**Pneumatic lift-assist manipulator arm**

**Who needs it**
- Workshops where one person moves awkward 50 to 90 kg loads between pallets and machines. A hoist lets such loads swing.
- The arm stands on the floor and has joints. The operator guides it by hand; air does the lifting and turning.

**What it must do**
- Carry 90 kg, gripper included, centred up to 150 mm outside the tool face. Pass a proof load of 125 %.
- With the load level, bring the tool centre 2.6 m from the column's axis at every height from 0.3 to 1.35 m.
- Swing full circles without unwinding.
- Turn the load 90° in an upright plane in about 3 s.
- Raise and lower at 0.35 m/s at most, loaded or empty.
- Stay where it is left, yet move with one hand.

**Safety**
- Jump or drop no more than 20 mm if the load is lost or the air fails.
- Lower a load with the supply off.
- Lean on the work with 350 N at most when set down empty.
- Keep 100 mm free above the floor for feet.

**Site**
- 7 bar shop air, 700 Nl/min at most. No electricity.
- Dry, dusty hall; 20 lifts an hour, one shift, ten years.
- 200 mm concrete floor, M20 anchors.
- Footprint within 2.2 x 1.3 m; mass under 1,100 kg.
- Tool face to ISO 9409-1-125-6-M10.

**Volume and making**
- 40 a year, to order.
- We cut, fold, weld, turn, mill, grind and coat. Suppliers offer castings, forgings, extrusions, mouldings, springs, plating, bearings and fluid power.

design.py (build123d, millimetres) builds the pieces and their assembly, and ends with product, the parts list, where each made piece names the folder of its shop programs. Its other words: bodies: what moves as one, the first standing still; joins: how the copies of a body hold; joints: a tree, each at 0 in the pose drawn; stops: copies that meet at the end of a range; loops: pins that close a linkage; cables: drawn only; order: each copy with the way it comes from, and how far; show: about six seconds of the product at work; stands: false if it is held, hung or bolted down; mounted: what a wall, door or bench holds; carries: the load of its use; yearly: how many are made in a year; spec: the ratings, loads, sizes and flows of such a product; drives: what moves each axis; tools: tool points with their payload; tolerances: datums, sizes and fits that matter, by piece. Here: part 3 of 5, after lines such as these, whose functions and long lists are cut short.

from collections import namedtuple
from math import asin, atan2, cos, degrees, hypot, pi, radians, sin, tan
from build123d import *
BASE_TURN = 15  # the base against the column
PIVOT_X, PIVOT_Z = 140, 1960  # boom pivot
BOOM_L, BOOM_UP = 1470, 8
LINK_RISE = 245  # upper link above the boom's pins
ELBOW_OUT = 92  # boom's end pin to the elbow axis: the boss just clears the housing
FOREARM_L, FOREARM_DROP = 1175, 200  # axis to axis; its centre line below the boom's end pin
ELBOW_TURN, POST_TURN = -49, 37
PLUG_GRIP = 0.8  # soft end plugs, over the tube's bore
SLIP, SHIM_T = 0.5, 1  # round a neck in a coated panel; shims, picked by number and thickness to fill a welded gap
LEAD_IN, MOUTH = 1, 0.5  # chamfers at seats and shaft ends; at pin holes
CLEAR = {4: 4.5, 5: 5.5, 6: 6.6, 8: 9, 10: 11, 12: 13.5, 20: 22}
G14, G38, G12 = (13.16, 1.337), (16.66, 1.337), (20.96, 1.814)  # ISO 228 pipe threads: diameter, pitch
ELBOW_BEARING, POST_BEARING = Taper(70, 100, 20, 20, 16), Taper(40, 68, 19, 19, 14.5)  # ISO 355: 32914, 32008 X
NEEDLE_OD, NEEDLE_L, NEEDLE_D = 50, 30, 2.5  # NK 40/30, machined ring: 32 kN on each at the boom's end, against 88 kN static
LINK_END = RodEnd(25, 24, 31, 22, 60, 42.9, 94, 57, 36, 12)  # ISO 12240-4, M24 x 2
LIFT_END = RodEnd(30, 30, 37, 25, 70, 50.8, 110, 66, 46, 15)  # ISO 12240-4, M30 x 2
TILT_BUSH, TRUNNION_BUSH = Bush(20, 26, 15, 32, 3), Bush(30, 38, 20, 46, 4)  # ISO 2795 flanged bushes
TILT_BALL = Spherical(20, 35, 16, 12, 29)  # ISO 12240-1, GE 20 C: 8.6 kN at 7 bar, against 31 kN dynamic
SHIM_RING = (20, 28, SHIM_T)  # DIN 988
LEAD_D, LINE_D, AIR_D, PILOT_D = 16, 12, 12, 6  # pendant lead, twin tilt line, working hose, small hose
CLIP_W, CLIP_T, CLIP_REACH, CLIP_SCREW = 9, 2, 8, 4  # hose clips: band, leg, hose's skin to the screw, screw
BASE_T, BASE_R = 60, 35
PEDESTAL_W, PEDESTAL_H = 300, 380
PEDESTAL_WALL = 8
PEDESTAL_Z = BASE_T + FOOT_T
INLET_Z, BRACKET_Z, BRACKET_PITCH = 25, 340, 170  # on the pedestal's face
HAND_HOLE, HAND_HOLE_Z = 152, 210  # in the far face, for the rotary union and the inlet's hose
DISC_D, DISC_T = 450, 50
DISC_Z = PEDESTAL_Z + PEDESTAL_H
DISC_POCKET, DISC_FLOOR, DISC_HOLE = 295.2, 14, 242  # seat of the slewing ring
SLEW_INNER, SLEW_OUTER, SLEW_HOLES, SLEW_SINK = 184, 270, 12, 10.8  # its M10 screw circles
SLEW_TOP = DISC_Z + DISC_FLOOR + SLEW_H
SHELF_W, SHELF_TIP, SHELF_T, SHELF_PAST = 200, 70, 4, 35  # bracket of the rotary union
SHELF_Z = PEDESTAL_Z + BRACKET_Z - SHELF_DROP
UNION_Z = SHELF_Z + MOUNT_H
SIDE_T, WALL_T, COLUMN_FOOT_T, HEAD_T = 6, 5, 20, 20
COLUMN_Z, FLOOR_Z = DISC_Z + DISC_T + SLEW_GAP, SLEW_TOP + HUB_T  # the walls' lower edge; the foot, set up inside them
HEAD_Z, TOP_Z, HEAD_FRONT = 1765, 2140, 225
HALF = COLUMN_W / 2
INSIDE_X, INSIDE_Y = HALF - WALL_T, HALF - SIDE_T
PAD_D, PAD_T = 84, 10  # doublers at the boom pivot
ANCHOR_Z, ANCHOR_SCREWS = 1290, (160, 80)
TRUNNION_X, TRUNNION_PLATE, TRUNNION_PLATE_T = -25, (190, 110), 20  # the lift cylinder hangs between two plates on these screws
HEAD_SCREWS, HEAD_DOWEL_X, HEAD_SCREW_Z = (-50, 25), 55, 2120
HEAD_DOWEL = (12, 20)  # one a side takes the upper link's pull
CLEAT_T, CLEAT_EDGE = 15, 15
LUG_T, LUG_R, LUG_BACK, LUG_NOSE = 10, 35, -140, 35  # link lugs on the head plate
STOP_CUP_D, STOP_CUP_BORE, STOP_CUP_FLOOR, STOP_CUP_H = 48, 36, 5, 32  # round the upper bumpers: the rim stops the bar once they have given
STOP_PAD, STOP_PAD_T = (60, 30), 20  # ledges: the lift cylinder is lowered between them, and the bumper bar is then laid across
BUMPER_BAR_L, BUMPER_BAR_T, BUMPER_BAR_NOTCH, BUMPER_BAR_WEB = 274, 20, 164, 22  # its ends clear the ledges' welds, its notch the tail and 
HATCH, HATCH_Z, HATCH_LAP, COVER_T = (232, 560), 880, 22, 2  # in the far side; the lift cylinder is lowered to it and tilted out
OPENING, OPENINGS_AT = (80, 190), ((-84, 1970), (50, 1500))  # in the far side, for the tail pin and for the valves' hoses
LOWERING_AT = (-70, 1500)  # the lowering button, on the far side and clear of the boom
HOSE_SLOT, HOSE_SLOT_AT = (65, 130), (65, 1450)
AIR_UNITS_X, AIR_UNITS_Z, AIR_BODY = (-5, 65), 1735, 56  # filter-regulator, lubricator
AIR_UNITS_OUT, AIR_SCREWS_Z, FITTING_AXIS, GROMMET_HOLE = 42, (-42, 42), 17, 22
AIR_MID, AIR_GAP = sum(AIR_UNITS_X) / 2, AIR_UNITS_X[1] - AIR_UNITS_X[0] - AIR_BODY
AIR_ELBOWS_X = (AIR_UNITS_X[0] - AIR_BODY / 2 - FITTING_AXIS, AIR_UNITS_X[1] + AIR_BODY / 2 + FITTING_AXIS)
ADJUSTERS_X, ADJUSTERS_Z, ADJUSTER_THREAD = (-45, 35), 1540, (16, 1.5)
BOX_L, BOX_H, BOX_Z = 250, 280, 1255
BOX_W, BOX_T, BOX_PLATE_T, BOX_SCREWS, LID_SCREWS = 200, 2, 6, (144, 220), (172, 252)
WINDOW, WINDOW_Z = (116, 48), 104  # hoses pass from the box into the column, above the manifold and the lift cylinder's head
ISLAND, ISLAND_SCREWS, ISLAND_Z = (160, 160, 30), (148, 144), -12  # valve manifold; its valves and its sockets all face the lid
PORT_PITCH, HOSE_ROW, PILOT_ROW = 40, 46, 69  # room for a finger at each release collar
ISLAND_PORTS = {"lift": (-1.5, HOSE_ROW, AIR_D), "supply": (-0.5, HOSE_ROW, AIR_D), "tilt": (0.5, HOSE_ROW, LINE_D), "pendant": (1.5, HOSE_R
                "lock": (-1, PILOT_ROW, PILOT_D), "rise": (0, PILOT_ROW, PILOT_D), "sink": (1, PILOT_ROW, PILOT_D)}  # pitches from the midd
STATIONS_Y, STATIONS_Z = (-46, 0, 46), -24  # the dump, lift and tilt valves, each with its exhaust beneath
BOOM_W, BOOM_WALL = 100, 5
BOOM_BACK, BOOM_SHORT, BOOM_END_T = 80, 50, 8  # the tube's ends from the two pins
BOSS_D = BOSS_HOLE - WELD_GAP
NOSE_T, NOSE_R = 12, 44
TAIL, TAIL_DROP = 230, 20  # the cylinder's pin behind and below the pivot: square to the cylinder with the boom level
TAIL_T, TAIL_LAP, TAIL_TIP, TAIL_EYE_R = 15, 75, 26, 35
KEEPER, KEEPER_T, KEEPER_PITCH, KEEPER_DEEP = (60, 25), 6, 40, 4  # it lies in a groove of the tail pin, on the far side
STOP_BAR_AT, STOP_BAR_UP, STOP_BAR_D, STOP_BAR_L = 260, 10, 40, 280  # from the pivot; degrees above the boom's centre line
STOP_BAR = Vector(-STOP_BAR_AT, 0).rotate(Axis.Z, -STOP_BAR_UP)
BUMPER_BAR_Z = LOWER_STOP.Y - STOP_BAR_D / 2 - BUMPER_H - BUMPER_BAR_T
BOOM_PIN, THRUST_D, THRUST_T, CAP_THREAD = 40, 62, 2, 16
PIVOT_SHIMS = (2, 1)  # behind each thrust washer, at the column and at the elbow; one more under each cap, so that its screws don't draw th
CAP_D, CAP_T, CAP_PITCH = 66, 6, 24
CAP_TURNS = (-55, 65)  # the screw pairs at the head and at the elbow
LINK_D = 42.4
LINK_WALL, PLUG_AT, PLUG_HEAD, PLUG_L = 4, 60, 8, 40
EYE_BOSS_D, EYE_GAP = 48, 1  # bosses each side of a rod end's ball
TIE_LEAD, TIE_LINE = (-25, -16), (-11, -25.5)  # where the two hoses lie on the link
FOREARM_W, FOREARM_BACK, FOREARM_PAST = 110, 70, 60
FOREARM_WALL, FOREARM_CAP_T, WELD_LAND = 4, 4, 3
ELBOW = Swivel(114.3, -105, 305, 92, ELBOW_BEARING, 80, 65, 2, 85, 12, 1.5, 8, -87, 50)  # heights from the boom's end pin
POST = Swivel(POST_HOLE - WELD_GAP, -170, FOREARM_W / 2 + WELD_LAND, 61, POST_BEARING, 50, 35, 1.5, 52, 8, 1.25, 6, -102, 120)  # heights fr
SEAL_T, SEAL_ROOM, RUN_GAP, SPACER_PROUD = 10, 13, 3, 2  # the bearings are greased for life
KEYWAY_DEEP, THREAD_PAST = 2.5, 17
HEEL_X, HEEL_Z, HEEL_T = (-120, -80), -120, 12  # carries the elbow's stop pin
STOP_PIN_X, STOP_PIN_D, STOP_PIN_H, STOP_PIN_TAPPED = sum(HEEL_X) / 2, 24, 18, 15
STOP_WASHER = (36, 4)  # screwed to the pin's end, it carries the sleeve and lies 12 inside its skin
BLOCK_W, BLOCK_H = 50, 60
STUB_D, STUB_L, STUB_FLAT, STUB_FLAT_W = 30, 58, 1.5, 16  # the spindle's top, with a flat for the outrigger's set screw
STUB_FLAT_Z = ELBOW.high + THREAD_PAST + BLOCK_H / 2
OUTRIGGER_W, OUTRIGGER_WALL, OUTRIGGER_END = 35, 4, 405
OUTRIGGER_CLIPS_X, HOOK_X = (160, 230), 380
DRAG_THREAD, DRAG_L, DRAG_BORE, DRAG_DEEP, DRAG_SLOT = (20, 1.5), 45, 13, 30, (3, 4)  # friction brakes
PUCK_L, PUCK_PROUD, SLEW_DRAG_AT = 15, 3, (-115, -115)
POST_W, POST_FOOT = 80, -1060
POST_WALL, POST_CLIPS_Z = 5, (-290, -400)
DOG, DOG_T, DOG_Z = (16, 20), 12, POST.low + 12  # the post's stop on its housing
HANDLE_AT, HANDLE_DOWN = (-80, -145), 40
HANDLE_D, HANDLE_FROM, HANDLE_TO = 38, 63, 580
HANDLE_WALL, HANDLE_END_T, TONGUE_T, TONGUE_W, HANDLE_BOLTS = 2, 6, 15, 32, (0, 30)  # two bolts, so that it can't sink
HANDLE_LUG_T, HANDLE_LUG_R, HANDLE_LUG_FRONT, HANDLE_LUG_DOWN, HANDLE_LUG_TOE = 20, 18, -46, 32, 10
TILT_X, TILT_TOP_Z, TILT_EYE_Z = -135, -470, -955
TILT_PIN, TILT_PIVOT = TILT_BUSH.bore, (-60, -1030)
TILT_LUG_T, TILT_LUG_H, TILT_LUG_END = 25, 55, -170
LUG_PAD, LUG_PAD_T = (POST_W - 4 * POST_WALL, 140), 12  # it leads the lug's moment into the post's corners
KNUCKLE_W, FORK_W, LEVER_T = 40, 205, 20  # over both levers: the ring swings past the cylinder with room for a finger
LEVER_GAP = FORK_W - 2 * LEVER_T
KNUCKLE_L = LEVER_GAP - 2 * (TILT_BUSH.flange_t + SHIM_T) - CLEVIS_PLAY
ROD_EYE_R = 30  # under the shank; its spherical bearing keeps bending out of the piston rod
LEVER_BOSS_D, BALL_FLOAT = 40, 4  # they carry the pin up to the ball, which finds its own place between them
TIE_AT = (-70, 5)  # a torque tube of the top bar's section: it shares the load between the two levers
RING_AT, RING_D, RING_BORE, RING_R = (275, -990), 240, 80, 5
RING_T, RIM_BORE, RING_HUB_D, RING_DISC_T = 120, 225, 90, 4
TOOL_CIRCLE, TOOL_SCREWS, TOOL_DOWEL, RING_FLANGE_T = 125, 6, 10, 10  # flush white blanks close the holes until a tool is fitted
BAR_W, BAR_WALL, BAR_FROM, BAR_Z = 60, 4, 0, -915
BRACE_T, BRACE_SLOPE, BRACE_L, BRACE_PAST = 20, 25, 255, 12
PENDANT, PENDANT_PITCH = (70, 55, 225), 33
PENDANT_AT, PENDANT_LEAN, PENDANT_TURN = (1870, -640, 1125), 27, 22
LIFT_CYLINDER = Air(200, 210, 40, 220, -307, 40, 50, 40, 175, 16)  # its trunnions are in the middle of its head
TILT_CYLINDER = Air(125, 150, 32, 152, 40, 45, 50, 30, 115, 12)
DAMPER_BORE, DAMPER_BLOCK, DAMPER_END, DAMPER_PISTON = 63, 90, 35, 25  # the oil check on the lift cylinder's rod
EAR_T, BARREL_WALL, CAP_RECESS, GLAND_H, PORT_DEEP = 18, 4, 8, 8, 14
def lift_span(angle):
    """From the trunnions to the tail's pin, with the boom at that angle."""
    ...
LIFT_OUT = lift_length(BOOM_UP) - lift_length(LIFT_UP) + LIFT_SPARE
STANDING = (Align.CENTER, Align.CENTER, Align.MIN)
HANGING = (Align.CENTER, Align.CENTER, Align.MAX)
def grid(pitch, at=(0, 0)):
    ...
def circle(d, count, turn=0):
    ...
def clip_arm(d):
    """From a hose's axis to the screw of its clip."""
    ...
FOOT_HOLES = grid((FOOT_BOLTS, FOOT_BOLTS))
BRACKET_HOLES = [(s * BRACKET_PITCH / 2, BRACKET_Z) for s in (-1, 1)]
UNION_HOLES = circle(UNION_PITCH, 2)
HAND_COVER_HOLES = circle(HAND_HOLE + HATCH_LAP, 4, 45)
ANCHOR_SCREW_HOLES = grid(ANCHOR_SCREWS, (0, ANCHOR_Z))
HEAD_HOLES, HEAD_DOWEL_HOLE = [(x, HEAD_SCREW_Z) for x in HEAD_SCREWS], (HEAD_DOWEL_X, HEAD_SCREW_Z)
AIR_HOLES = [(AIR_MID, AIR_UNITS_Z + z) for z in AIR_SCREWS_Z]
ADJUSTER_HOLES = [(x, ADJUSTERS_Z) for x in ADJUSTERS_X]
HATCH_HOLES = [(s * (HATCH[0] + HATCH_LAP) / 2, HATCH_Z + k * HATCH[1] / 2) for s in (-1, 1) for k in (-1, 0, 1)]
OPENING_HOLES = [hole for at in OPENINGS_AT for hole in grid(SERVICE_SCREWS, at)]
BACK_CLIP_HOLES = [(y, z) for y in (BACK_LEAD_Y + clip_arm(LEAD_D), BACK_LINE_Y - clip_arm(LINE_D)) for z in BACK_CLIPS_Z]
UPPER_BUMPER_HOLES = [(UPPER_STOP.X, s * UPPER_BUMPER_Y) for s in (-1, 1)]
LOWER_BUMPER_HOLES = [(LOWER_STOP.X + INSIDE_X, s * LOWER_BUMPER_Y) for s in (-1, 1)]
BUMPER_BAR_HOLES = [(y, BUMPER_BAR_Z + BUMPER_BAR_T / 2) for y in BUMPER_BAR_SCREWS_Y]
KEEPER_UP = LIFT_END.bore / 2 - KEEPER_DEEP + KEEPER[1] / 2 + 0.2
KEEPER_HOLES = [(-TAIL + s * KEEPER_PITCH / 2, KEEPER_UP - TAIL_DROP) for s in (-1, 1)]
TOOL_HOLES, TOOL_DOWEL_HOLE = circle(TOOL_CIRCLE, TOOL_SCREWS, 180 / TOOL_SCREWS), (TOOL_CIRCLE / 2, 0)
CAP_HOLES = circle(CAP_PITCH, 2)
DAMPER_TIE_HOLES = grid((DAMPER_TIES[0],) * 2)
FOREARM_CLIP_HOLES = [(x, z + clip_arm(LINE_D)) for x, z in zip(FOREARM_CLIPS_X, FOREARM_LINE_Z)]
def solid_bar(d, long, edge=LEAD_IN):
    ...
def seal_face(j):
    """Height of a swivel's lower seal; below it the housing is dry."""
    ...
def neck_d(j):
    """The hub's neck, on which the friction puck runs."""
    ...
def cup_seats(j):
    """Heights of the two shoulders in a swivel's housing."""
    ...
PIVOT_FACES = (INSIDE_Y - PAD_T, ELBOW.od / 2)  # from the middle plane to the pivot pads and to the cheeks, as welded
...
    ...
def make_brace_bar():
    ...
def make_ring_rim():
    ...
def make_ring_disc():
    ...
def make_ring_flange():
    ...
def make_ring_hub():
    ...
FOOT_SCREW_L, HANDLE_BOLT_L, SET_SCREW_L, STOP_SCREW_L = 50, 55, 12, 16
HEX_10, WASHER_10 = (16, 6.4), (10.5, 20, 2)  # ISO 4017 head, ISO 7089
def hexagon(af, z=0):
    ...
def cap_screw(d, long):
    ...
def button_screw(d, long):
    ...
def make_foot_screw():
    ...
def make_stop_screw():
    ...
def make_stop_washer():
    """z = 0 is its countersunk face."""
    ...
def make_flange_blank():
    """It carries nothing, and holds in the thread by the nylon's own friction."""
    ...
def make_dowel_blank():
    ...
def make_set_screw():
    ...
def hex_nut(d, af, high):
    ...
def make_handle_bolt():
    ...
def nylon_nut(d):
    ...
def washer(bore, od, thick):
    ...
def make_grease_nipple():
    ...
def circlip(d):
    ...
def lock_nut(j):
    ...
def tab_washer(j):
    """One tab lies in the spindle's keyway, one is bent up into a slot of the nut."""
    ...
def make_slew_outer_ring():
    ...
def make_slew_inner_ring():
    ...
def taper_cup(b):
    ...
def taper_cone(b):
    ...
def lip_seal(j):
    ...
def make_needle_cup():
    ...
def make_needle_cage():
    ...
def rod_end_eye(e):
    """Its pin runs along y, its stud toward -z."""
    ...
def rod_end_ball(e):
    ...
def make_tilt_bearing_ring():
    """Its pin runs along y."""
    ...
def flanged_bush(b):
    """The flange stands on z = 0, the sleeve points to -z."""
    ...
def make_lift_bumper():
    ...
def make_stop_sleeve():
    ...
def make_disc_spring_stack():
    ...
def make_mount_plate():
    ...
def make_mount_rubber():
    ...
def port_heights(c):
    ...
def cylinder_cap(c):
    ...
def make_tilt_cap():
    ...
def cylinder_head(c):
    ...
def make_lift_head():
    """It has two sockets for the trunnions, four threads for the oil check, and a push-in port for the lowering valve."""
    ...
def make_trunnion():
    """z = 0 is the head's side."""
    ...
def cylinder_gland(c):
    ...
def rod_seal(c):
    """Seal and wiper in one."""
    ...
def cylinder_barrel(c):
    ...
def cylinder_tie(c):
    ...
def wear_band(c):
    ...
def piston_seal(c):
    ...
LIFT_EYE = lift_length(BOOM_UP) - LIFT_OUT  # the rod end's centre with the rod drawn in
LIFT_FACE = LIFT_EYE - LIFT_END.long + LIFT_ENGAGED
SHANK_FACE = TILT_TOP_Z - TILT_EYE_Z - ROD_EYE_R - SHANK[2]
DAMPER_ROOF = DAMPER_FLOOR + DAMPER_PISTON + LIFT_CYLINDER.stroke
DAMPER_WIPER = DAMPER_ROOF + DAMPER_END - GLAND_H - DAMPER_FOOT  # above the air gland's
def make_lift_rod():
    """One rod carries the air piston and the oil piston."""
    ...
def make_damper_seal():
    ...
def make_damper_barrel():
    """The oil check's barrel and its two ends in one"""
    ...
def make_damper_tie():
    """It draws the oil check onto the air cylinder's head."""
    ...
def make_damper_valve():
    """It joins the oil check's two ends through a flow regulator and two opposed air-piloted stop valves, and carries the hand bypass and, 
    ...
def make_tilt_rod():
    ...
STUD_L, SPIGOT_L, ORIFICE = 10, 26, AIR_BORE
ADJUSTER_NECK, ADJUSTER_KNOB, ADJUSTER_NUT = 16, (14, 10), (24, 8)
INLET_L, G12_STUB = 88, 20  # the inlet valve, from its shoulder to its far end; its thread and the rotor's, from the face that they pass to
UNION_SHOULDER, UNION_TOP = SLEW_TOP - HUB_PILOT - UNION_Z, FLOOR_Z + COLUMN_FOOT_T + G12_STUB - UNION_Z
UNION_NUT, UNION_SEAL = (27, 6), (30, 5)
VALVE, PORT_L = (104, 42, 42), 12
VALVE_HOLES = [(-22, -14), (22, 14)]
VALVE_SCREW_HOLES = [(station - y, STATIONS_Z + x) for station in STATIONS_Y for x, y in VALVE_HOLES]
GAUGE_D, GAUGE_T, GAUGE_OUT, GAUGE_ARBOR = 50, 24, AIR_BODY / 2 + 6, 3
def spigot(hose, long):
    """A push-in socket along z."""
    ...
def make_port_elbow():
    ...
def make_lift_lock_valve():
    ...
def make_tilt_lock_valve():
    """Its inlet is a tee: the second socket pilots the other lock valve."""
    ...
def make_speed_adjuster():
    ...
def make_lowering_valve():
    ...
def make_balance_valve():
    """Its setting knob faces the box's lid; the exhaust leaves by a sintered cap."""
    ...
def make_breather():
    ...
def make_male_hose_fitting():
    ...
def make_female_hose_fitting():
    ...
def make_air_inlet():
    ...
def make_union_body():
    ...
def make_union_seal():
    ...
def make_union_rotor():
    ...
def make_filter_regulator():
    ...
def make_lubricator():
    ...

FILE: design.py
def make_air_bracket():
    """Its nipple couples the two units, and it stands them off the wall."""
    with BuildPart() as bracket:
        with Locations((0, AIR_UNITS_OUT, 0)):
            Box(AIR_GAP, AIR_UNITS_OUT + AIR_BODY / 2 - 4, AIR_BODY - 8, align=(Align.CENTER, Align.MAX, Align.CENTER))
            Box(AIR_GAP + 4, 4, AIR_SCREWS_Z[1] - AIR_SCREWS_Z[0] + 16, align=(Align.CENTER, Align.MAX, Align.CENTER))
        Cylinder(G38[0] / 2, AIR_GAP + 2 * STUD_L, rotation=(0, 90, 0))
        Cylinder(AIR_D / 2, AIR_BODY, rotation=(0, 90, 0), mode=Mode.SUBTRACT)
        with Locations([Location((0, 0, z), (90, 0, 0)) for z in AIR_SCREWS_Z]):
            Hole(CLEAR[6] / 2)
    return bracket.part


def make_gauge():
    seat, face = AIR_BODY / 2, GAUGE_OUT + GAUGE_T - 3
    with BuildPart() as gauge:
        revolve(half_section([(0, seat - STUD_L), (G14[0], seat - STUD_L, 0.6), (G14[0], seat), (17, seat), (17, GAUGE_OUT), (GAUGE_D, GAUGE_OUT, LEAD_IN), (GAUGE_D, face + 3, LEAD_IN),
                              (GAUGE_D - 6, face + 3), (GAUGE_D - 6, face), (GAUGE_ARBOR, face), (GAUGE_ARBOR, face + 2), (0, face + 2)]), Axis.Z)
        with Locations((0, 0, face)):
            with PolarLocations(GAUGE_D / 2 - 7, 11, -45, 270, endpoint=True):
                Box(5, 0.8, 0.6, mode=Mode.SUBTRACT)
    return gauge.part


def make_gauge_pointer():
    with BuildPart() as pointer:
        with BuildSketch(Plane.XY.offset(GAUGE_OUT + GAUGE_T - 3)):
            Circle(4)
            Polygon((-1.5, -8), (1.5, -8), (0.4, GAUGE_D / 2 - 10), (-0.4, GAUGE_D / 2 - 10), align=None)
            Circle(GAUGE_ARBOR / 2, mode=Mode.SUBTRACT)
        extrude(amount=1.5)
    return pointer.part


def make_valve_manifold():
    with BuildPart() as manifold:
        Box(*ISLAND, align=STANDING)
        with Locations(grid(ISLAND_SCREWS)):
            Hole(CLEAR[5] / 2)
        with Locations([(x, y, ISLAND[2]) for x, y in VALVE_SCREW_HOLES]):
            Cylinder(5 / 2, 12, align=HANGING, mode=Mode.SUBTRACT)
        for k, row, hose in ISLAND_PORTS.values():
            with Locations((k * PORT_PITCH, row, ISLAND[2])):
                add(spigot(hose, PORT_L))
        with Locations([Location((x, -ISLAND[1] / 2, ISLAND[2] / 2), (90, 0, 0)) for x in STATIONS_Y]):
            Cylinder(G14[0] / 2, PORT_DEEP, align=HANGING, mode=Mode.SUBTRACT)
    return manifold.part


def make_spool_valve():
    long, wide, high = VALVE
    with BuildPart() as valve:
        Box(long - 40, wide, high, align=STANDING)
        with Locations((0, 0, 6)):
            Box(long, wide - 6, high - 10, align=STANDING)  # the two pilot ends
        chamfer(valve.edges().group_by(Axis.Z)[-1], 1.5)
        with Locations(VALVE_HOLES):
            Hole(CLEAR[5] / 2)
    return valve.part


def make_silencer():
    with BuildPart() as silencer:
        revolve(half_section([(0, -STUD_L), (G14[0], -STUD_L, 0.6), (G14[0], 0), (15, 0), (11, 28), (0, 28)]), Axis.Z)
        extrude(hexagon(17), 5)
    return silencer.part


# ================================================================ bought: pendant, clips, grommets and plugs
BUTTONS_Z = [-46 - k * PENDANT_PITCH for k in range(5)]  # stop, up, down, tilt up, tilt down
BUTTON_D, BUTTON_H, GLAND, GLAND_THREAD = 21, 9, (32, 16), (25, 1.5)
PLUG_NECK = 12
EYE_BOLT, SNAP_HOOK = (20, 5, OUTRIGGER_W), (60, 26, 5)  # eye, its wire, stud; hook's length, width and wire


def make_pendant_case():
    """It hangs from z = 0; the buttons face -y."""
    with BuildPart() as case:
        Box(*PENDANT, align=HANGING)
        fillet(case.edges(), 12)
        with Locations([Location((0, -PENDANT[1] / 2, z), (90, 0, 0)) for z in BUTTONS_Z]):
            Cylinder(BUTTON_D / 2, BUTTON_H, mode=Mode.SUBTRACT)
        Cylinder(GLAND_THREAD[0] / 2, STUD_L, align=HANGING, mode=Mode.SUBTRACT)
    return case.part


def make_pendant_button():
    return turned([(0, -BUTTON_H / 2), (BUTTON_D, -BUTTON_H / 2), (BUTTON_D, BUTTON_H / 2, 1.5), (0, BUTTON_H / 2)])


def make_pendant_gland():
    d, high = GLAND
    return turned([(0, -STUD_L), (GLAND_THREAD[0], -STUD_L, 0.6), (GLAND_THREAD[0], 0), (d, 0), (d, high, LEAD_IN), (d - 4, high), (LEAD_D + 4, 2 * high), (LEAD_D + 0.2, 2 * high), (LEAD_D + 0.2, high), (0, high)])


def p_clip(d):
    """Origin under its screw; the hose runs along y, on the -x side."""
    centre = (-clip_arm(d), d / 2 + CLIP_T)
    with BuildPart() as clip:
        with BuildSketch(Plane.XZ):
            with Locations((centre[0], 0)):
                Rectangle(clip_arm(d) + CLIP_W / 2, CLIP_T, align=(Align.MIN, Align.MIN))
            with Locations(centre):
                Circle(d / 2 + CLIP_T)
                Circle(d / 2 + 0.1, mode=Mode.SUBTRACT)
        extrude(amount=CLIP_W / 2, both=True)
        Hole(CLEAR[CLIP_SCREW] / 2)
    return clip.part


def make_cable_tie():
    """It is drawn round the link, which is z, and both hoses."""
    band, rounds = 1.3, [((0, 0), LINK_D / 2), (TIE_LEAD, LEAD_D / 2 + 0.3), (TIE_LINE, LINE_D / 2 + 0.3)]
    with BuildPart() as tie:
        for more, mode in ((band, Mode.ADD), (0, Mode.SUBTRACT)):
            extrude(belt_outline([(at, r + more) for at, r in rounds]), 7.6 / 2, both=True, mode=mode)
        with Locations((LINK_D / 2 + band / 2, 0)):
            Box(6, 9, 10, align=(Align.MIN, Align.CENTER, Align.CENTER))  # ratchet head
    return tie.part


def grommet(wide, long, panel, lip):
    """For a round or oblong hole in a panel from z = 0 to its thickness."""
    with BuildPart() as ring:
        for more, start, end, mode in ((lip, -2, 0, Mode.ADD), (0, 0, panel, Mode.ADD), (lip, panel, panel + 2, Mode.ADD), (-lip / 2, -2, panel + 2, Mode.SUBTRACT)):
            with BuildSketch(Plane.XY.offset(start)):
                SlotOverall(long + 2 * more, wide + 2 * more, rotation=90) if long > wide else Circle(wide / 2 + more)
            extrude(amount=end - start, mode=mode)
    return ring.part


def square_plug(wide, wall):
    neck = wide - 2 * wall + PLUG_GRIP
    with BuildPart() as plug:
        with BuildSketch():
            RectangleRounded(wide, wide, 2 * wall)
        extrude(amount=4)
        chamfer(plug.edges().group_by(Axis.Z)[-1], 1.5)
        extrude(tube_section(neck, neck, wall / 2 + PLUG_GRIP / 2), -PLUG_NECK)
    return plug.part


def make_handle_plug():
    bore = HANDLE_D - 2 * HANDLE_WALL + PLUG_GRIP
    return turned([(0, 0), (bore - 6, 0), (bore - 6, -PLUG_NECK), (bore, -PLUG_NECK, LEAD_IN), (bore, 0), (HANDLE_D, 0), (HANDLE_D, 5, 2), (0, 5)])


def make_eye_bolt():
    eye, wire, stud = EYE_BOLT
    with BuildPart() as bolt:
        revolve(half_section([(0, -stud), (6, -stud, 0.6), (6, 0), (16, 0), (12, wire), (0, wire)]), Axis.Z)
        with Locations((0, 0, eye / 2 + wire)):
            Torus(eye / 2, wire / 2, rotation=(90, 0, 0))
    return bolt.part


def make_snap_hook():
    """It hangs down from its small end's centre line, at z = 0."""
    long, wide, wire = SNAP_HOOK
    small, large = wide / 4, wide / 2 - wire / 2
    path = Plane.YZ * belt_outline([((0, -small), small), ((0, -long + wire + large), large)]).wire()
    with BuildPart() as hook:
        with BuildSketch(Plane(path @ 0, z_dir=path % 0)):
            Circle(wire / 2)
        sweep(path=path)
    return hook.part


# ================================================================ where the links stand
UPRIGHT = Rot(90, 0, 0)  # a flat piece stands in the plane of the arm, its thickness toward -y
FACING = Plane.YZ.location  # a flat piece stands across the arm, its thickness toward +x
ALONG, OVER = Rot(0, 90, 0), Rot(180, 0, 0)
ON_COLUMN = Location()
ON_BASE = Rot(0, 0, BASE_TURN)
ON_BOOM = Pos(PIVOT_X, 0, PIVOT_Z) * Rot(0, -BOOM_UP, 0)
ON_LINK = Pos(0, 0, LINK_RISE) * ON_BOOM
ON_ELBOW = Pos((ON_BOOM * Pos(BOOM_L, 0, 0)).position) * Pos(ELBOW_OUT, 0, 0)
ON_FOREARM = ON_ELBOW * Pos(0, 0, -FOREARM_DROP) * Rot(0, 0, ELBOW_TURN)
ON_TIP = ON_FOREARM * Pos(FOREARM_L, 0, 0)
ON_POST = ON_TIP * Rot(0, 0, POST_TURN)
ON_HANDLE = ON_POST * Pos(HANDLE_AT[0], -(HANDLE_LUG_T + TONGUE_T) / 2, HANDLE_AT[1]) * Rot(0, 180 - HANDLE_DOWN, 0)
ON_PENDANT = Pos(PENDANT_AT) * Rot(0, PENDANT_LEAN, 0) * Rot(0, 0, -PENDANT_TURN)
ON_LIFT = Pos(TRUNNION_X, 0, ANCHOR_Z) * Rot(0, degrees(atan2(lift_span(BOOM_UP).X, lift_span(BOOM_UP).Y)), 0)
ON_TILT = ON_POST * Pos(TILT_X, 0, TILT_TOP_Z) * Rot(0, 180, 0)
ON_BOX = Pos(HALF, 0, BOX_Z) * FACING
ON_AIR = Pos(0, -HALF - AIR_UNITS_OUT, AIR_UNITS_Z)
ON_RING = ON_POST * Pos(RING_AT[0], -FORK_W / 2, RING_AT[1]) * UPRIGHT
ON_FLANGE = ON_RING * Pos(0, 0, RING_T)
ON_SPINDLE = ON_ELBOW * Rot(0, 0, ELBOW_TURN + 180)  # keyway and flat face backward
ON_OUTRIGGER = ON_ELBOW * Rot(0, 0, ELBOW_TURN) * Pos(0, 0, ELBOW.high + THREAD_PAST + BLOCK_H - OUTRIGGER_W / 2)
ON_ISLAND = ON_BOX * Pos(0, ISLAND_Z, BOX_PLATE_T)
AT_PIVOT, AT_LINK_HEAD, AT_TRUNNION = Pos(PIVOT_X, 0, PIVOT_Z), Pos(PIVOT_X, 0, PIVOT_Z + LINK_RISE), Pos(TRUNNION_X, 0, ANCHOR_Z)
AT_END, AT_LINK_END, AT_TAIL = ON_ELBOW * Pos(-ELBOW_OUT, 0, 0), ON_ELBOW * Pos(-ELBOW_OUT, 0, LINK_RISE), ON_BOOM * Pos(-TAIL, 0, -TAIL_DROP)
AT_CLEVIS, AT_EYE, AT_TILT = (ON_POST * Pos(x, 0, z) for x, z in ((TILT_X, TILT_TOP_Z), (TILT_X, TILT_EYE_Z), TILT_PIVOT))
LINK_ENDS = (ON_LINK, ON_LINK * Pos(BOOM_L, 0, 0) * Rot(0, 0, 180))  # x points into the tube
DRAGS = (Pos(*SLEW_DRAG_AT, DISC_Z + DISC_T), *(at * Rot(0, 0, j.drag_turn) * Pos(neck_d(j) / 2, 0, j.drag_z) * ALONG for at, j in ((ON_ELBOW, ELBOW), (ON_TIP, POST))))

DRAG_NUTS = (FLOOR_Z + COLUMN_FOOT_T - DISC_Z - DISC_T, *((j.od - neck_d(j)) / 2 for j in (ELBOW, POST)))
PINNED = ((AT_LINK_HEAD, "link"), (AT_LINK_END, "link"), (AT_TILT, "lever"), (AT_EYE, "lever"), (AT_CLEVIS, "clevis"))


def out(y):
    """On a face at that y, z pointing away from the arm's middle plane."""
    return Pos(0, y, 0) * Rot(90 if y < 0 else -90, 0, 0)


def both(at, half):
    return [at * out(-half), at * out(half)]


def pair(at, inner, thick):
    """Two upright plates, near then far, with their inner faces that far from the middle."""
    return [at * Pos(0, -inner, 0) * UPRIGHT, at * Pos(0, inner + thick, 0) * UPRIGHT]


def centred(at, thick):
    return at * Pos(0, thick / 2, 0) * UPRIGHT


def pins(kind):
    return [at * Pos(0, -PINS[kind][1] / 2, 0) * Rot(-90, 0, 0) for at, name in PINNED if name == kind]


def clips(*kinds):
    return [at * Pos(0, 0, sum(PINS[kind][1:])) for kind in kinds for at in pins(kind)]


def races(at, j):
    low, high = cup_seats(j)
    return [at * Pos(0, 0, low) * OVER, at * Pos(0, 0, high)]


def seals(at, j):
    return [at * Pos(0, 0, seal_face(j)), at * Pos(0, 0, j.high) * OVER]


def spacers(at, j):
    return [at * Pos(0, 0, seal_face(j) - SPACER_PROUD), at * Pos(0, 0, j.high - SEAL_ROOM)]


def port(at, c, end, turn):
    return at * Pos(c.block / 2, 0, port_heights(c)[end]) * ALONG * Rot(0, 0, turn)


CAPS = [at * Rot(0, -turn, 0) * out(s * wide / 2) for at, turn, wide in zip((AT_PIVOT, AT_END), CAP_TURNS, (MAIN_PIN_L, END_PIN_L)) for s in (-1, 1)]
THRUSTS = [place for at, face in zip((AT_PIVOT, AT_END), THRUST_FACES) for place in both(at, face)]
SHIMS = [place for at, face, count in zip((AT_PIVOT, AT_END), PIVOT_FACES, PIVOT_SHIMS) for k in range(count, 0, -1) for place in both(at, face - k * SHIM_T)]
NEEDLES = [place for at, long in ((ON_BOOM, MAIN_BOSS_L), (ON_BOOM * Pos(BOOM_L, 0, 0), END_BOSS_L)) for place in both(at, long / 2 - NEEDLE_L - LEAD_IN)]
BOSSES = [centred(ON_BOOM, MAIN_BOSS_L), centred(ON_BOOM * Pos(BOOM_L, 0, 0), END_BOSS_L)]
NIPPLES = [ON_BASE * Pos(0, 0, DISC_Z) * SLEW_NIPPLE, *(boss * at * Pos(0, 0, BOSS_D / 2) for boss, at in zip(BOSSES, (MAIN_NIPPLE, END_NIPPLE)))]
FAR_COVERS = Pos(0, HALF + COVER_T, 0) * UPRIGHT
BACK_FACE = Pos(-HALF, 0, 0) * FACING
LEAD_CLIPS = [*(BACK_FACE * Pos(y, z) * Rot(180, 0, 0) for y, z in BACK_CLIP_HOLES[:2]),
              *(ON_OUTRIGGER * Pos(x, 0, -OUTRIGGER_W / 2) * OVER * Rot(0, 0, -90) for x in OUTRIGGER_CLIPS_X)]
LINE_CLIPS = [*(BACK_FACE * Pos(y, z) * Rot(0, 180, 0) for y, z in BACK_CLIP_HOLES[2:]), *(ON_FOREARM * Pos(x, 0, z) * out(-FOREARM_W / 2) * Rot(0, 0, 90) for x, z in FOREARM_CLIP_HOLES),
              *(ON_POST * Pos(x, 0, z) * out(POST_W / 2) for x, z in POST_CLIP_HOLES)]
AIR_ELBOWS = [ON_AIR * Pos(x + s * AIR_BODY / 2, 0, 0) * Rot(0, s * 90, 0) * Rot(0, 0, 90) for x, s in zip(AIR_UNITS_X, (-1, 1))]
LIFT_LOCK, BREATHER = port(ON_LIFT, LIFT_CYLINDER, 1, 180), port(ON_LIFT, LIFT_CYLINDER, 0, 0)
TILT_LOCKS = [port(ON_TILT, TILT_CYLINDER, 0, 180), port(ON_TILT, TILT_CYLINDER, 1, -90)]
ADJUSTERS = [Pos(x, 0, z) * out(-INSIDE_Y) * OVER * Rot(0, 0, 90) for x, z in ADJUSTER_HOLES]  # the first socket points down
LOWERING = Pos(LOWERING_AT[0], 0, LOWERING_AT[1]) * out(INSIDE_Y) * OVER * Rot(0, 0, -90)  # its inlet points down
STATIONS = [ON_ISLAND * Pos(x, STATIONS_Z, ISLAND[2]) * Rot(0, 0, 90) for x in STATIONS_Y]
EXHAUSTS = [ON_ISLAND * Pos(x, -ISLAND[1] / 2, ISLAND[2] / 2) * Rot(90, 0, 0) * Rot(0, 0, 180) for x in STATIONS_Y]
INLET = ON_BASE * Pos(0, 0, PEDESTAL_Z + INLET_Z) * out(-PEDESTAL_W / 2)
SHELF, UNION = ON_BASE * Pos(0, 0, SHELF_Z), ON_BASE * Pos(0, 0, UNION_Z)
INLET_FITTING, UNION_INLET, UNION_OUTLET = INLET * Pos(0, 0, -G12_STUB) * OVER, UNION * OVER, UNION * Pos(0, 0, UNION_TOP)
ON_BUMPER_BAR = Pos(-INSIDE_X, 0, BUMPER_BAR_Z)
STOP_PIN_END = ON_ELBOW * Pos(STOP_PIN_X, 0, HEEL_Z - STOP_PIN_H)
HAND_COVER = ON_BASE * Pos(0, 0, PEDESTAL_Z + HAND_HOLE_Z) * out(PEDESTAL_W / 2)
BRACKET_SCREWS = [ON_BASE * Pos(x, 0, PEDESTAL_Z + z) * out(-PEDESTAL_W / 2) for x, z in BRACKET_HOLES]
EYE_BOLT_AT = ON_OUTRIGGER * Pos(HOOK_X, 0, -OUTRIGGER_W / 2)
BUTTONS = [ON_PENDANT * Pos(0, 0, z) * out(-PENDANT[1] / 2) for z in BUTTONS_Z]

if __name__ == "__main__":
    side_plates = pair(ON_COLUMN, INSIDE_Y, SIDE_T)
    boom_end, nose, tail, tail_boss, pad, stop_pad = make_boom_end_plate(), make_nose_plate(), make_tail_plate(), make_tail_boss(), make_pivot_pad(), make_stop_pad()
    cleat, link_lug, link_boss, trunnion_plate, cap = make_head_cleat(), make_link_lug(), make_link_boss(), make_trunnion_plate(), make_pivot_cap()
    head_shim, dowel, service_cover, nipple = make_head_shim(), turned(solid_bar(*HEAD_DOWEL)), make_service_cover(), make_grease_nipple()
    trunnion, trunnion_bush, lift_wiper, elbow_spacer, post_spacer = make_trunnion(), flanged_bush(TRUNNION_BUSH), rod_seal(LIFT_CYLINDER), make_elbow_spacer(), make_post_spacer()
    cheek, forearm_cap, lever = make_elbow_cheek(), make_forearm_cap(), make_tilt_lever()
    drag_screw, puck, stack, link_pin, lever_pin = make_drag_screw(), make_friction_puck(), make_disc_spring_stack(), make_link_pin(), make_lever_pin()
    foot_screw, outer_screw, inner_screw, anchor_screw = make_foot_screw(), cap_screw(10, 35), cap_screw(10, 60), cap_screw(12, 25)
    island_screw, valve_screw, damper_tie = cap_screw(5, 35), cap_screw(5, 50), make_damper_tie()
    m4, m5_8, m5_12, m6, m8, m8_25, m10 = (button_screw(*size) for size in ((CLIP_SCREW, 6), (5, 8), (5, 12), (6, 10), (8, 20), (8, 25), (10, 20)))
    cup, cage, thrust, bush = make_needle_cup(), make_needle_cage(), washer(BOOM_PIN + 0.3, THRUST_D, THRUST_T), flanged_bush(TILT_BUSH)
    link_eye, link_ball, link_nut, drag_nut = rod_end_eye(LINK_END), rod_end_ball(LINK_END), hex_nut(LINK_END.thread, LINK_END.nut_af, LINK_END.nut_h), hex_nut(DRAG_THREAD[0], 30, 10)
    elbow_cup, elbow_cone, elbow_seal = taper_cup(ELBOW_BEARING), taper_cone(ELBOW_BEARING), lip_seal(ELBOW)
    post_cup, post_cone, post_seal = taper_cup(POST_BEARING), taper_cone(POST_BEARING), lip_seal(POST)
    bumper, stop_cup, lift_tie, tilt_tie, handle_washer = make_lift_bumper(), make_stop_cup(), cylinder_tie(LIFT_CYLINDER), cylinder_tie(TILT_CYLINDER), washer(*WASHER_10)
    elbow_fitting, tilt_lock, adjuster, valve, silencer, button = make_port_elbow(), make_tilt_lock_valve(), make_speed_adjuster(), make_spool_valve(), make_silencer(), make_pendant_button()
    lead_clip, line_clip, cable_tie, small_grommet = p_clip(LEAD_D), p_clip(LINE_D), make_cable_tie(), grommet(GROMMET_HOLE, GROMMET_HOLE, SIDE_T, 3)
    clip_20, clip_25 = circlip(20), circlip(25)
    shim, mount_plate, mount_rubber, handle_bolt, adjuster_nut = make_anchor_shim(), make_mount_plate(), make_mount_rubber(), make_handle_bolt(), hex_nut(ADJUSTER_THREAD[0], *ADJUSTER_NUT)
    pivot_shim, shim_ring, lever_boss, flange_blank, female_fitting = make_pivot_shim(), washer(*SHIM_RING), make_lever_boss(), make_flange_blank(), make_female_hose_fitting()
    nut_4, nut_8, nut_10 = nylon_nut(4), nylon_nut(8), nylon_nut(10)
    lap, handle_bolts = (HANDLE_LUG_T + TONGUE_T) / 2, [ON_HANDLE * Pos(x, HANDLE_LUG_T / 2, 0) for x in HANDLE_BOLTS]

    assembly = Compound(children=[
        ON_BASE * make_base(),  # Base-1
        ON_BASE * Pos(0, 0, BASE_T) * make_foot_plate(),  # Foot plate-1
        *[ON_BASE * Pos(x, y, PEDESTAL_Z) * foot_screw for x, y in FOOT_HOLES],  # Foot screw
        ON_BASE * Pos(0, 0, PEDESTAL_Z) * make_pedestal_tube(),  # Pedestal tube-1
        ON_BASE * Pos(0, 0, DISC_Z) * make_slew_disc(),  # Slew disc-1
        INLET * make_air_inlet(),  # Air inlet valve-1
        HAND_COVER * make_pedestal_cover(),  # Pedestal cover-1
        *[HAND_COVER * Pos(x, y, COVER_T) * m5_8 for x, y in HAND_COVER_HOLES],  # Pedestal cover screw
        SHELF * make_union_bracket(),  # Union bracket-1
        *[at * m8_25 for at in BRACKET_SCREWS],  # Bracket screw
        *[at * Pos(0, 0, -PEDESTAL_WALL - SHELF_T) * OVER * nut_8 for at in BRACKET_SCREWS],  # Bracket nut
        *[at * Pos(x, y) * mount_plate for at in (SHELF, UNION * OVER) for x, y in UNION_HOLES],  # Union mount plate
        *[SHELF * Pos(x, y) * mount_rubber for x, y in UNION_HOLES],  # Union mount rubber
        *[SHELF * Pos(x, y, -SHELF_T) * OVER * nut_4 for x, y in UNION_HOLES],  # Mount nut
        UNION * make_union_body(),  # Rotary union body-1
        UNION * make_union_seal(),  # Rotary union seal-1
        UNION * make_union_rotor(),  # Rotary union rotor-1
        Pos(0, 0, FLOOR_Z + COLUMN_FOOT_T) * hex_nut(G12[0], *UNION_NUT),  # Union nut-1
        UNION_INLET * make_male_hose_fitting(),  # Male hose fitting-1
        *[at * female_fitting for at in (INLET_FITTING, UNION_OUTLET)],  # Female hose fitting
        ON_BASE * Pos(0, 0, DISC_Z + DISC_FLOOR) * make_slew_outer_ring(),  # Slewing ring outer ring-1
        Pos(0, 0, DISC_Z + DISC_FLOOR) * make_slew_inner_ring(),  # Slewing ring inner ring-1
        *[ON_BASE * Pos(x, y, SLEW_TOP - SLEW_SINK) * outer_screw for x, y in circle(SLEW_OUTER, SLEW_HOLES)],  # Outer ring screw
        *[Pos(x, y, FLOOR_Z + COLUMN_FOOT_T) * inner_screw for x, y in circle(SLEW_INNER, SLEW_HOLES)],  # Inner ring screw
        *[at * nipple for at in NIPPLES],  # Grease nipple

        Pos(0, 0, FLOOR_Z) * make_slew_hub(),  # Slew hub-1
        Pos(0, 0, FLOOR_Z) * make_column_foot(),  # Column foot-1
        side_plates[0] * make_column_near_side(),  # Column near side-1
        side_plates[1] * make_column_far_side(),  # Column far side-1
        Pos(INSIDE_X, 0, 0) * FACING * make_column_front(),  # Column front-1
        BACK_FACE * make_column_back(),  # Column back-1
        Pos(HALF, 0, HEAD_Z) * make_chin_plate(),  # Chin plate-1
        *[at * pad for at in pair(AT_PIVOT, INSIDE_Y - PAD_T, PAD_T)],  # Pivot pad
        *[Pos(-INSIDE_X, s * (INSIDE_Y - STOP_PAD[1] / 2), BUMPER_BAR_Z - STOP_PAD_T) * stop_pad for s in (-1, 1)],  # Stop pad
        ON_BUMPER_BAR * make_bumper_bar(),  # Bumper bar-1
        *[BACK_FACE * Pos(at) * OVER * m8 for at in BUMPER_BAR_HOLES],  # Bumper bar screw
        FAR_COVERS * make_access_cover(),  # Access cover-1
        *[FAR_COVERS * Pos(at) * service_cover for at in OPENINGS_AT],  # Service cover
        *[FAR_COVERS * Pos(at) * OVER * m5_8 for at in HATCH_HOLES + OPENING_HOLES],  # Cover screw
        Pos(0, 0, TOP_Z + HEAD_T) * OVER * make_head_plate(),  # Head plate-1
        *[at * cleat for at in pair(ON_COLUMN, INSIDE_Y - SHIM_T - CLEAT_T, CLEAT_T)],  # Head cleat
        *[at * head_shim for at in pair(ON_COLUMN, INSIDE_Y - SHIM_T, SHIM_T)],  # Head shim
        *[at * dowel for at in both(Pos(HEAD_DOWEL_X, 0, HEAD_SCREW_Z), HALF - HEAD_DOWEL[1])],  # Head dowel
        *[at * m10 for x, z in HEAD_HOLES for at in both(Pos(x, 0, z), HALF)],  # Head screw
        *[at * link_lug for at in pair(AT_LINK_HEAD, ELBOW.od / 2, LUG_T)],  # Link lug
        *[at * link_boss for pin in (AT_LINK_HEAD, AT_LINK_END) for at in pair(pin, (LINK_END.ball_w + EYE_GAP) / 2, LINK_BOSS_L)],  # Link boss
        *[ON_BUMPER_BAR * Pos(x, y, BUMPER_BAR_T) * bumper for x, y in LOWER_BUMPER_HOLES],  # Lift bumper
        *[Pos(x, y, TOP_Z - STOP_CUP_FLOOR) * OVER * bumper for x, y in UPPER_BUMPER_HOLES],  # Lift bumper
        *[Pos(x, y, TOP_Z) * OVER * stop_cup for x, y in UPPER_BUMPER_HOLES],  # Stop cup
        *[at * trunnion_plate for at in pair(Pos(0, 0, ANCHOR_Z), INSIDE_Y - SHIM_T - TRUNNION_PLATE_T, TRUNNION_PLATE_T)],  # Trunnion plate
        *[at * OVER * trunnion_bush for at in both(AT_TRUNNION, INSIDE_Y - SHIM_T - TRUNNION_PLATE_T)],  # Trunnion bush
        *[at * shim for at in pair(Pos(0, 0, ANCHOR_Z), INSIDE_Y - SHIM_T, SHIM_T)],  # Anchor shim
        *[at * anchor_screw for x, z in ANCHOR_SCREW_HOLES for at in both(Pos(x, 0, z), HALF)],  # Anchor screw

        ON_LIFT * cylinder_cap(LIFT_CYLINDER),  # Lift cylinder cap-1
        ON_LIFT * cylinder_barrel(LIFT_CYLINDER),  # Lift cylinder barrel-1
        ON_LIFT * make_lift_head(),  # Lift cylinder head-1
        *[at * trunnion for at in both(ON_LIFT, LIFT_CYLINDER.block / 2)],  # Lift cylinder trunnion
        ON_LIFT * cylinder_gland(LIFT_CYLINDER),  # Lift cylinder gland-1
        *[ON_LIFT * Pos(0, 0, z) * lift_wiper for z in (0, DAMPER_WIPER)],  # Lift cylinder wiper
        ON_LIFT * make_damper_barrel(),  # Lift damper barrel-1
        ON_LIFT * make_damper_valve(),  # Lift damper valve-1
        *[ON_LIFT * Pos(x, y, DAMPER_ROOF + DAMPER_END) * damper_tie for x, y in DAMPER_TIE_HOLES],  # Lift damper tie rod
        *[ON_LIFT * Pos(at) * lift_tie for at in grid((LIFT_CYLINDER.ties,) * 2)],  # Lift cylinder tie rod
        ON_LIFT * Pos(0, 0, LIFT_OUT) * make_lift_rod(),  # Lift piston rod-1
        ON_LIFT * Pos(0, 0, LIFT_OUT) * piston_seal(LIFT_CYLINDER),  # Lift piston seal-1
        ON_LIFT * Pos(0, 0, LIFT_OUT) * make_damper_seal(),  # Lift damper seal-1
        ON_LIFT * Pos(0, 0, LIFT_OUT) * turned(wear_band(LIFT_CYLINDER)),  # Lift wear band-1
        ON_LIFT * Pos(0, 0, LIFT_OUT + LIFT_FACE) * hex_nut(LIFT_END.thread, LIFT_END.nut_af, LIFT_END.nut_h),  # Lift jam nut-1
        ON_LIFT * Pos(0, 0, LIFT_OUT + LIFT_EYE) * rod_end_eye(LIFT_END),  # Lift rod end-1
        AT_TAIL * rod_end_ball(LIFT_END),  # Lift rod end ball-1
        LIFT_LOCK * make_lift_lock_valve(),  # Lift lock valve-1
        BREATHER * make_breather(),  # Breather-1

        ON_BOOM * make_boom_tube(),  # Boom tube-1
        *[ON_BOOM * Pos(x, 0, 0) * FACING * boom_end for x in (-BOOM_BACK - BOOM_END_T, BOOM_L - BOOM_SHORT)],  # Boom end plate
        *[at * nose for at in pair(ON_BOOM * Pos(BOOM_L, 0, 0), BOOM_W / 2 - NOSE_T, NOSE_T)],  # Nose plate
        *[at * tail for at in pair(ON_BOOM, BOOM_W / 2, TAIL_T)],  # Tail plate
        *[at * tail_boss for at in pair(AT_TAIL, (LIFT_END.ball_w + EYE_GAP) / 2, TAIL_BOSS_L)],  # Tail boss
        centred(ON_BOOM * Pos(STOP_BAR.X, 0, STOP_BAR.Y), STOP_BAR_L) * make_stop_bar(),  # Stop bar-1
        BOSSES[0] * make_main_boss(),  # Main boss-1
        BOSSES[1] * make_end_boss(),  # End boss-1
        *[at * cup for at in NEEDLES],  # Needle bearing cup
        *[at * cage for at in NEEDLES],  # Needle bearing cage
        *[at * thrust for at in THRUSTS],  # Thrust washer
        *[at * pivot_shim for at in SHIMS + [cap_at * OVER for cap_at in CAPS]],  # Pivot shim
        CAPS[1] * OVER * make_main_pin(),  # Main pin-1
        CAPS[3] * OVER * make_end_pin(),  # End pin-1
        *[at * cap for at in CAPS],  # Pivot cap
        *[at * Pos(x, y, CAP_T) * m8 for at in CAPS for x, y in CAP_HOLES],  # Cap screw

        ON_LINK * Pos(PLUG_AT + PLUG_HEAD, 0, 0) * ALONG * make_link_tube(),  # Link tube-1
        LINK_ENDS[0] * Pos(PLUG_AT, 0, 0) * ALONG * make_right_hand_plug(),  # Right-hand plug-1
        LINK_ENDS[1] * Pos(PLUG_AT, 0, 0) * ALONG * make_left_hand_plug(),  # Left-hand plug-1
        LINK_ENDS[0] * Rot(0, -90, 0) * link_eye,  # Right-hand rod end-1
        LINK_ENDS[1] * Rot(0, -90, 0) * link_eye,  # Left-hand rod end-1
        AT_LINK_HEAD * link_ball,  # Right-hand rod end ball-1
        AT_LINK_END * link_ball,  # Left-hand rod end ball-1
        LINK_ENDS[0] * Pos(PLUG_AT - LINK_END.nut_h, 0, 0) * ALONG * link_nut,  # Jam nut-1
        LINK_ENDS[1] * Pos(PLUG_AT - LINK_END.nut_h, 0, 0) * ALONG * link_nut,  # Left-hand jam nut-1
        *[at * link_pin for at in pins("link")],  # Link pin
        AT_TAIL * out(-TAIL_W / 2) * OVER * make_tail_pin(),  # Tail pin-1
        AT_TAIL * Pos(0, 0, KEEPER_UP) * out(TAIL_W / 2) * make_keeper_plate(),  # Keeper plate-1
        *[ON_BOOM * Pos(x, 0, z) * out(TAIL_W / 2 + KEEPER_T) * m8 for x, z in KEEPER_HOLES],  # Keeper screw
        *[at * lever_pin for at in pins("lever")],  # Lever pin
        *[at * make_clevis_pin() for at in pins("clevis")],  # Clevis pin
        *[at * clip_25 for at in clips("link")],  # Link circlip
        *[at * clip_20 for at in clips("lever", "clevis")],  # Tilt circlip

        ON_ELBOW * Rot(0, 0, ELBOW.drag_turn) * make_elbow_housing(),  # Elbow housing-1
        *[at * cheek for at in pair(ON_ELBOW, ELBOW.od / 2, LUG_T)],  # Elbow cheek
        ON_ELBOW * Pos(STOP_PIN_X, 0, HEEL_Z) * make_heel_bar(),  # Heel bar-1
        STOP_PIN_END * make_elbow_stop_pin(),  # Elbow stop pin-1
        STOP_PIN_END * make_stop_sleeve(),  # Stop sleeve-1
        STOP_PIN_END * OVER * Pos(0, 0, STOP_WASHER[1]) * make_stop_washer(),  # Stop washer-1
        STOP_PIN_END * OVER * Pos(0, 0, STOP_WASHER[1]) * make_stop_screw(),  # Stop screw-1
        *[at * elbow_cup for at in races(ON_ELBOW, ELBOW)],  # Elbow bearing cup
        *[at * elbow_cone for at in races(ON_ELBOW, ELBOW)],  # Elbow bearing cone
        *[at * elbow_seal for at in seals(ON_ELBOW, ELBOW)],  # Elbow lip seal
        ON_SPINDLE * make_elbow_spindle(),  # Elbow spindle-1
        *[at * elbow_spacer for at in spacers(ON_SPINDLE, ELBOW)],  # Elbow spacer
        ON_SPINDLE * Pos(0, 0, ELBOW.high + SPACER_PROUD) * tab_washer(ELBOW),  # Elbow tab washer-1
        ON_SPINDLE * Pos(0, 0, ELBOW.high + SPACER_PROUD + ELBOW.tab_t) * lock_nut(ELBOW),  # Elbow lock nut-1
        *[at * puck for at in DRAGS],  # Friction puck
        DRAGS[0] * Pos(0, 0, PUCK_L) * make_drag_spring(),  # Drag spring-1
        DRAGS[1] * Pos(0, 0, PUCK_L) * stack,  # Disc spring stack-1
        DRAGS[2] * Pos(0, 0, PUCK_L) * stack,  # Light disc spring stack-1
        *[at * Pos(0, 0, PUCK_PROUD) * drag_screw for at in DRAGS],  # Drag screw
        *[at * Pos(0, 0, z) * drag_nut for at, z in zip(DRAGS, DRAG_NUTS)],  # Drag nut

        ON_FOREARM * make_forearm_tube(),  # Forearm tube-1
        *[ON_FOREARM * Pos(x, 0, 0) * FACING * forearm_cap for x in (-FOREARM_BACK - FOREARM_CAP_T, FOREARM_L + FOREARM_PAST)],  # Forearm cap
        ON_FOREARM * make_forearm_hub(),  # Forearm hub-1
        ON_FOREARM * Pos(0, 0, FOREARM_W / 2) * make_stop_sector(),  # Stop sector-1
        ON_TIP * Rot(0, 0, POST.drag_turn) * make_post_housing(),  # Post housing-1
        centred(ON_TIP * Pos(POST.od / 2, 0, DOG_Z), DOG_T) * make_post_stop(),  # Post stop-1
        ON_OUTRIGGER * Pos(0, 0, OUTRIGGER_W / 2 - BLOCK_H) * make_outrigger_block(),  # Outrigger block-1
        ON_OUTRIGGER * make_outrigger_tube(),  # Outrigger tube-1
        ON_SPINDLE * Pos(STUB_D / 2 - STUB_FLAT + SET_SCREW_L, 0, STUB_FLAT_Z) * ALONG * make_set_screw(),  # Outrigger set screw-1
        ON_OUTRIGGER * Pos(OUTRIGGER_END, 0, 0) * ALONG * square_plug(OUTRIGGER_W, OUTRIGGER_WALL),  # Outrigger plug-1
        EYE_BOLT_AT * OVER * make_eye_bolt(),  # Eye bolt-1
        EYE_BOLT_AT * Pos(0, 0, SNAP_HOOK[2] / 2 - EYE_BOLT[0] - EYE_BOLT[1] / 2 + 0.1) * make_snap_hook(),  # Snap hook-1

        *[at * post_cup for at in races(ON_TIP, POST)],  # Post bearing cup

        *[at * post_cone for at in races(ON_TIP, POST)],  # Post bearing cone
        *[at * post_seal for at in seals(ON_TIP, POST)],  # Post lip seal
        ON_POST * make_post_spindle(),  # Post spindle-1
        *[at * post_spacer for at in spacers(ON_POST, POST)],  # Post spacer
        ON_POST * Pos(0, 0, POST.high + SPACER_PROUD) * tab_washer(POST),  # Post tab washer-1
        ON_POST * Pos(0, 0, POST.high + SPACER_PROUD + POST.tab_t) * lock_nut(POST),  # Post lock nut-1
        ON_POST * make_post_collar(),  # Post collar-1
        ON_POST * make_post_tube(),  # Post tube-1
        ON_POST * Pos(0, 0, POST_FOOT) * OVER * square_plug(POST_W, POST_WALL),  # Post plug-1
        centred(ON_POST, HANDLE_LUG_T) * make_handle_lug(),  # Handle lug-1
        centred(ON_HANDLE, TONGUE_T) * make_handle_tongue(),  # Handle tongue-1
        ON_HANDLE * Pos(HANDLE_FROM - HANDLE_END_T, 0, 0) * ALONG * make_handle_end(),  # Handle end-1
        ON_HANDLE * Pos(HANDLE_FROM, 0, 0) * ALONG * make_handle_tube(),  # Handle tube-1
        ON_HANDLE * Pos(HANDLE_TO, 0, 0) * ALONG * make_handle_plug(),  # Handle plug-1
        *[at * handle_washer for bolt in handle_bolts for at in both(bolt, lap)],  # Handle washer
        *[at * out(-lap - WASHER_10[2]) * handle_bolt for at in handle_bolts],  # Handle bolt
        *[at * out(lap + WASHER_10[2]) * nut_10 for at in handle_bolts],  # Handle nut
        ON_POST * Pos(-POST_W / 2 - LUG_PAD_T, 0, TILT_TOP_Z) * FACING * make_lug_pad(),  # Lug pad-1
        centred(AT_CLEVIS, TILT_LUG_T) * make_cylinder_lug(),  # Cylinder lug-1
        centred(AT_TILT, KNUCKLE_L) * make_knuckle(),  # Knuckle-1
        *[at * bush for at in both(AT_TILT, KNUCKLE_L / 2) + both(AT_CLEVIS, TILT_LUG_T / 2)],  # Bronze bush
        *[at * shim_ring for at in both(AT_TILT, LEVER_GAP / 2 - SHIM_T)],  # Knuckle shim

        ON_TILT * make_tilt_cap(),  # Tilt cylinder cap-1
        ON_TILT * cylinder_barrel(TILT_CYLINDER),  # Tilt cylinder barrel-1
        ON_TILT * cylinder_head(TILT_CYLINDER),  # Tilt cylinder head-1
        ON_TILT * cylinder_gland(TILT_CYLINDER),  # Tilt cylinder gland-1
        ON_TILT * rod_seal(TILT_CYLINDER),  # Tilt cylinder wiper-1
        *[ON_TILT * Pos(at) * tilt_tie for at in grid((TILT_CYLINDER.ties,) * 2)],  # Tilt cylinder tie rod
        ON_TILT * make_tilt_rod(),  # Tilt piston rod-1
        ON_TILT * piston_seal(TILT_CYLINDER),  # Tilt piston seal-1
        ON_TILT * turned(wear_band(TILT_CYLINDER)),  # Tilt wear band-1
        ON_TILT * Pos(0, 0, SHANK_FACE - LINK_END.nut_h) * link_nut,  # Jam nut-2
        *[at * tilt_lock for at in TILT_LOCKS],  # Tilt lock valve
        AT_EYE * Pos(0, 0, ROD_EYE_R) * make_rod_shank(),  # Rod shank-1
        centred(AT_EYE, TILT_BALL.ring_w) * make_rod_eye(),  # Rod eye-1
        AT_EYE * make_tilt_bearing_ring(),  # Tilt bearing ring-1
        AT_EYE * rod_end_ball(TILT_BALL),  # Tilt bearing ball-1
        *[at * lever for at in pair(AT_TILT, LEVER_GAP / 2, LEVER_T)],  # Tilt lever
        *[at * lever_boss for at in pair(AT_EYE, (TILT_BALL.ball_w + BALL_FLOAT) / 2, LEVER_BOSS_L)],  # Lever boss
        centred(AT_TILT * Pos(TIE_AT[0], 0, TIE_AT[1]), LEVER_GAP) * make_lever_tie(),  # Lever tie-1
        ON_RING * make_top_bar(),  # Top bar-1
        ON_RING * Pos(BAR_FROM - RING_AT[0], BAR_Z - RING_AT[1], BAR_W / 2) * Rot(0, -90, 0) * square_plug(BAR_W, BAR_WALL),  # Bar plug-1
        ON_RING * Rot(0, 0, -BRACE_SLOPE) * Pos(BRACE_PAST, -RING_D / 2, 0) * make_brace_bar(),  # Brace bar-1
        ON_RING * Rot(0, 0, 180 - degrees(asin(2 * (BAR_Z - RING_AT[1]) / RING_D))) * make_ring_rim(),  # Ring rim-1
        ON_FLANGE * Pos(0, 0, -RING_FLANGE_T) * make_ring_flange(),  # Ring flange-1
        ON_RING * make_ring_disc(),  # Ring disc-1
        ON_RING * make_ring_hub(),  # Ring hub-1
        *[ON_FLANGE * Pos(at) * flange_blank for at in TOOL_HOLES],  # Flange blank
        ON_FLANGE * Pos(TOOL_DOWEL_HOLE) * make_dowel_blank(),  # Dowel blank-1

        ON_BOX * make_box_back(),  # Box back-1
        ON_BOX * make_box_shell(),  # Box shell-1
        ON_BOX * Rot(0, 0, 180) * make_box_floor(),  # Box floor-1
        ON_BOX * Pos(0, 0, BOX_L - BOX_T - BOX_PLATE_T) * make_box_rim(),  # Box rim-1
        ON_BOX * Pos(0, 0, BOX_L - BOX_T) * make_box_lid(),  # Box lid-1
        *[ON_BOX * Pos(x, y, BOX_PLATE_T) * m5_12 for x, y in grid(BOX_SCREWS)],  # Box screw
        *[ON_BOX * Pos(x, y, BOX_L) * m5_8 for x, y in grid(LID_SCREWS)],  # Lid screw
        ON_ISLAND * make_valve_manifold(),  # Valve manifold-1
        STATIONS[0] * valve,  # Dump valve-1
        STATIONS[1] * valve,  # Lift valve-1
        STATIONS[2] * valve,  # Tilt valve-1
        *[ON_ISLAND * Pos(x, y, ISLAND[2] + VALVE[2]) * valve_screw for x, y in VALVE_SCREW_HOLES],  # Valve screw
        *[at * silencer for at in EXHAUSTS[::2]],  # Silencer
        EXHAUSTS[1] * make_balance_valve(),  # Balance valve-1
        *[ON_ISLAND * Pos(x, y, ISLAND[2]) * island_screw for x, y in grid(ISLAND_SCREWS)],  # Manifold screw
        ON_AIR * Pos(AIR_UNITS_X[0], 0, 0) * make_filter_regulator(),  # Filter regulator-1
        ON_AIR * Pos(AIR_UNITS_X[1], 0, 0) * make_lubricator(),  # Lubricator-1
        ON_AIR * Pos(AIR_MID, 0, 0) * make_air_bracket(),  # Air unit bracket-1
        ON_AIR * Pos(AIR_UNITS_X[0], 0, 0) * UPRIGHT * make_gauge(),  # Pressure gauge-1
        ON_AIR * Pos(AIR_UNITS_X[0], 0, 0) * UPRIGHT * Rot(0, 0, -54) * make_gauge_pointer(),  # Gauge pointer-1
        *[Pos(x, 0, z) * out(-HALF - 4) * m6 for x, z in AIR_HOLES],  # Air unit screw
        *[at * elbow_fitting for at in AIR_ELBOWS],  # Port elbow
        *[side_plates[0] * Pos(x, AIR_UNITS_Z) * small_grommet for x in AIR_ELBOWS_X],  # Grommet
        BACK_FACE * Pos(HOSE_SLOT_AT) * grommet(*HOSE_SLOT, WALL_T, 5),  # Slot grommet-1
        ON_BOX * Pos(0, WINDOW_Z, -WALL_T) * Rot(0, 0, 90) * grommet(*WINDOW[::-1], WALL_T + BOX_PLATE_T, 5),  # Window grommet-1
        *[at * adjuster for at in ADJUSTERS],  # Speed adjuster
        LOWERING * make_lowering_valve(),  # Lowering valve-1
        *[at * OVER * Pos(0, 0, SIDE_T) * adjuster_nut for at in (*ADJUSTERS, LOWERING)],  # Adjuster nut
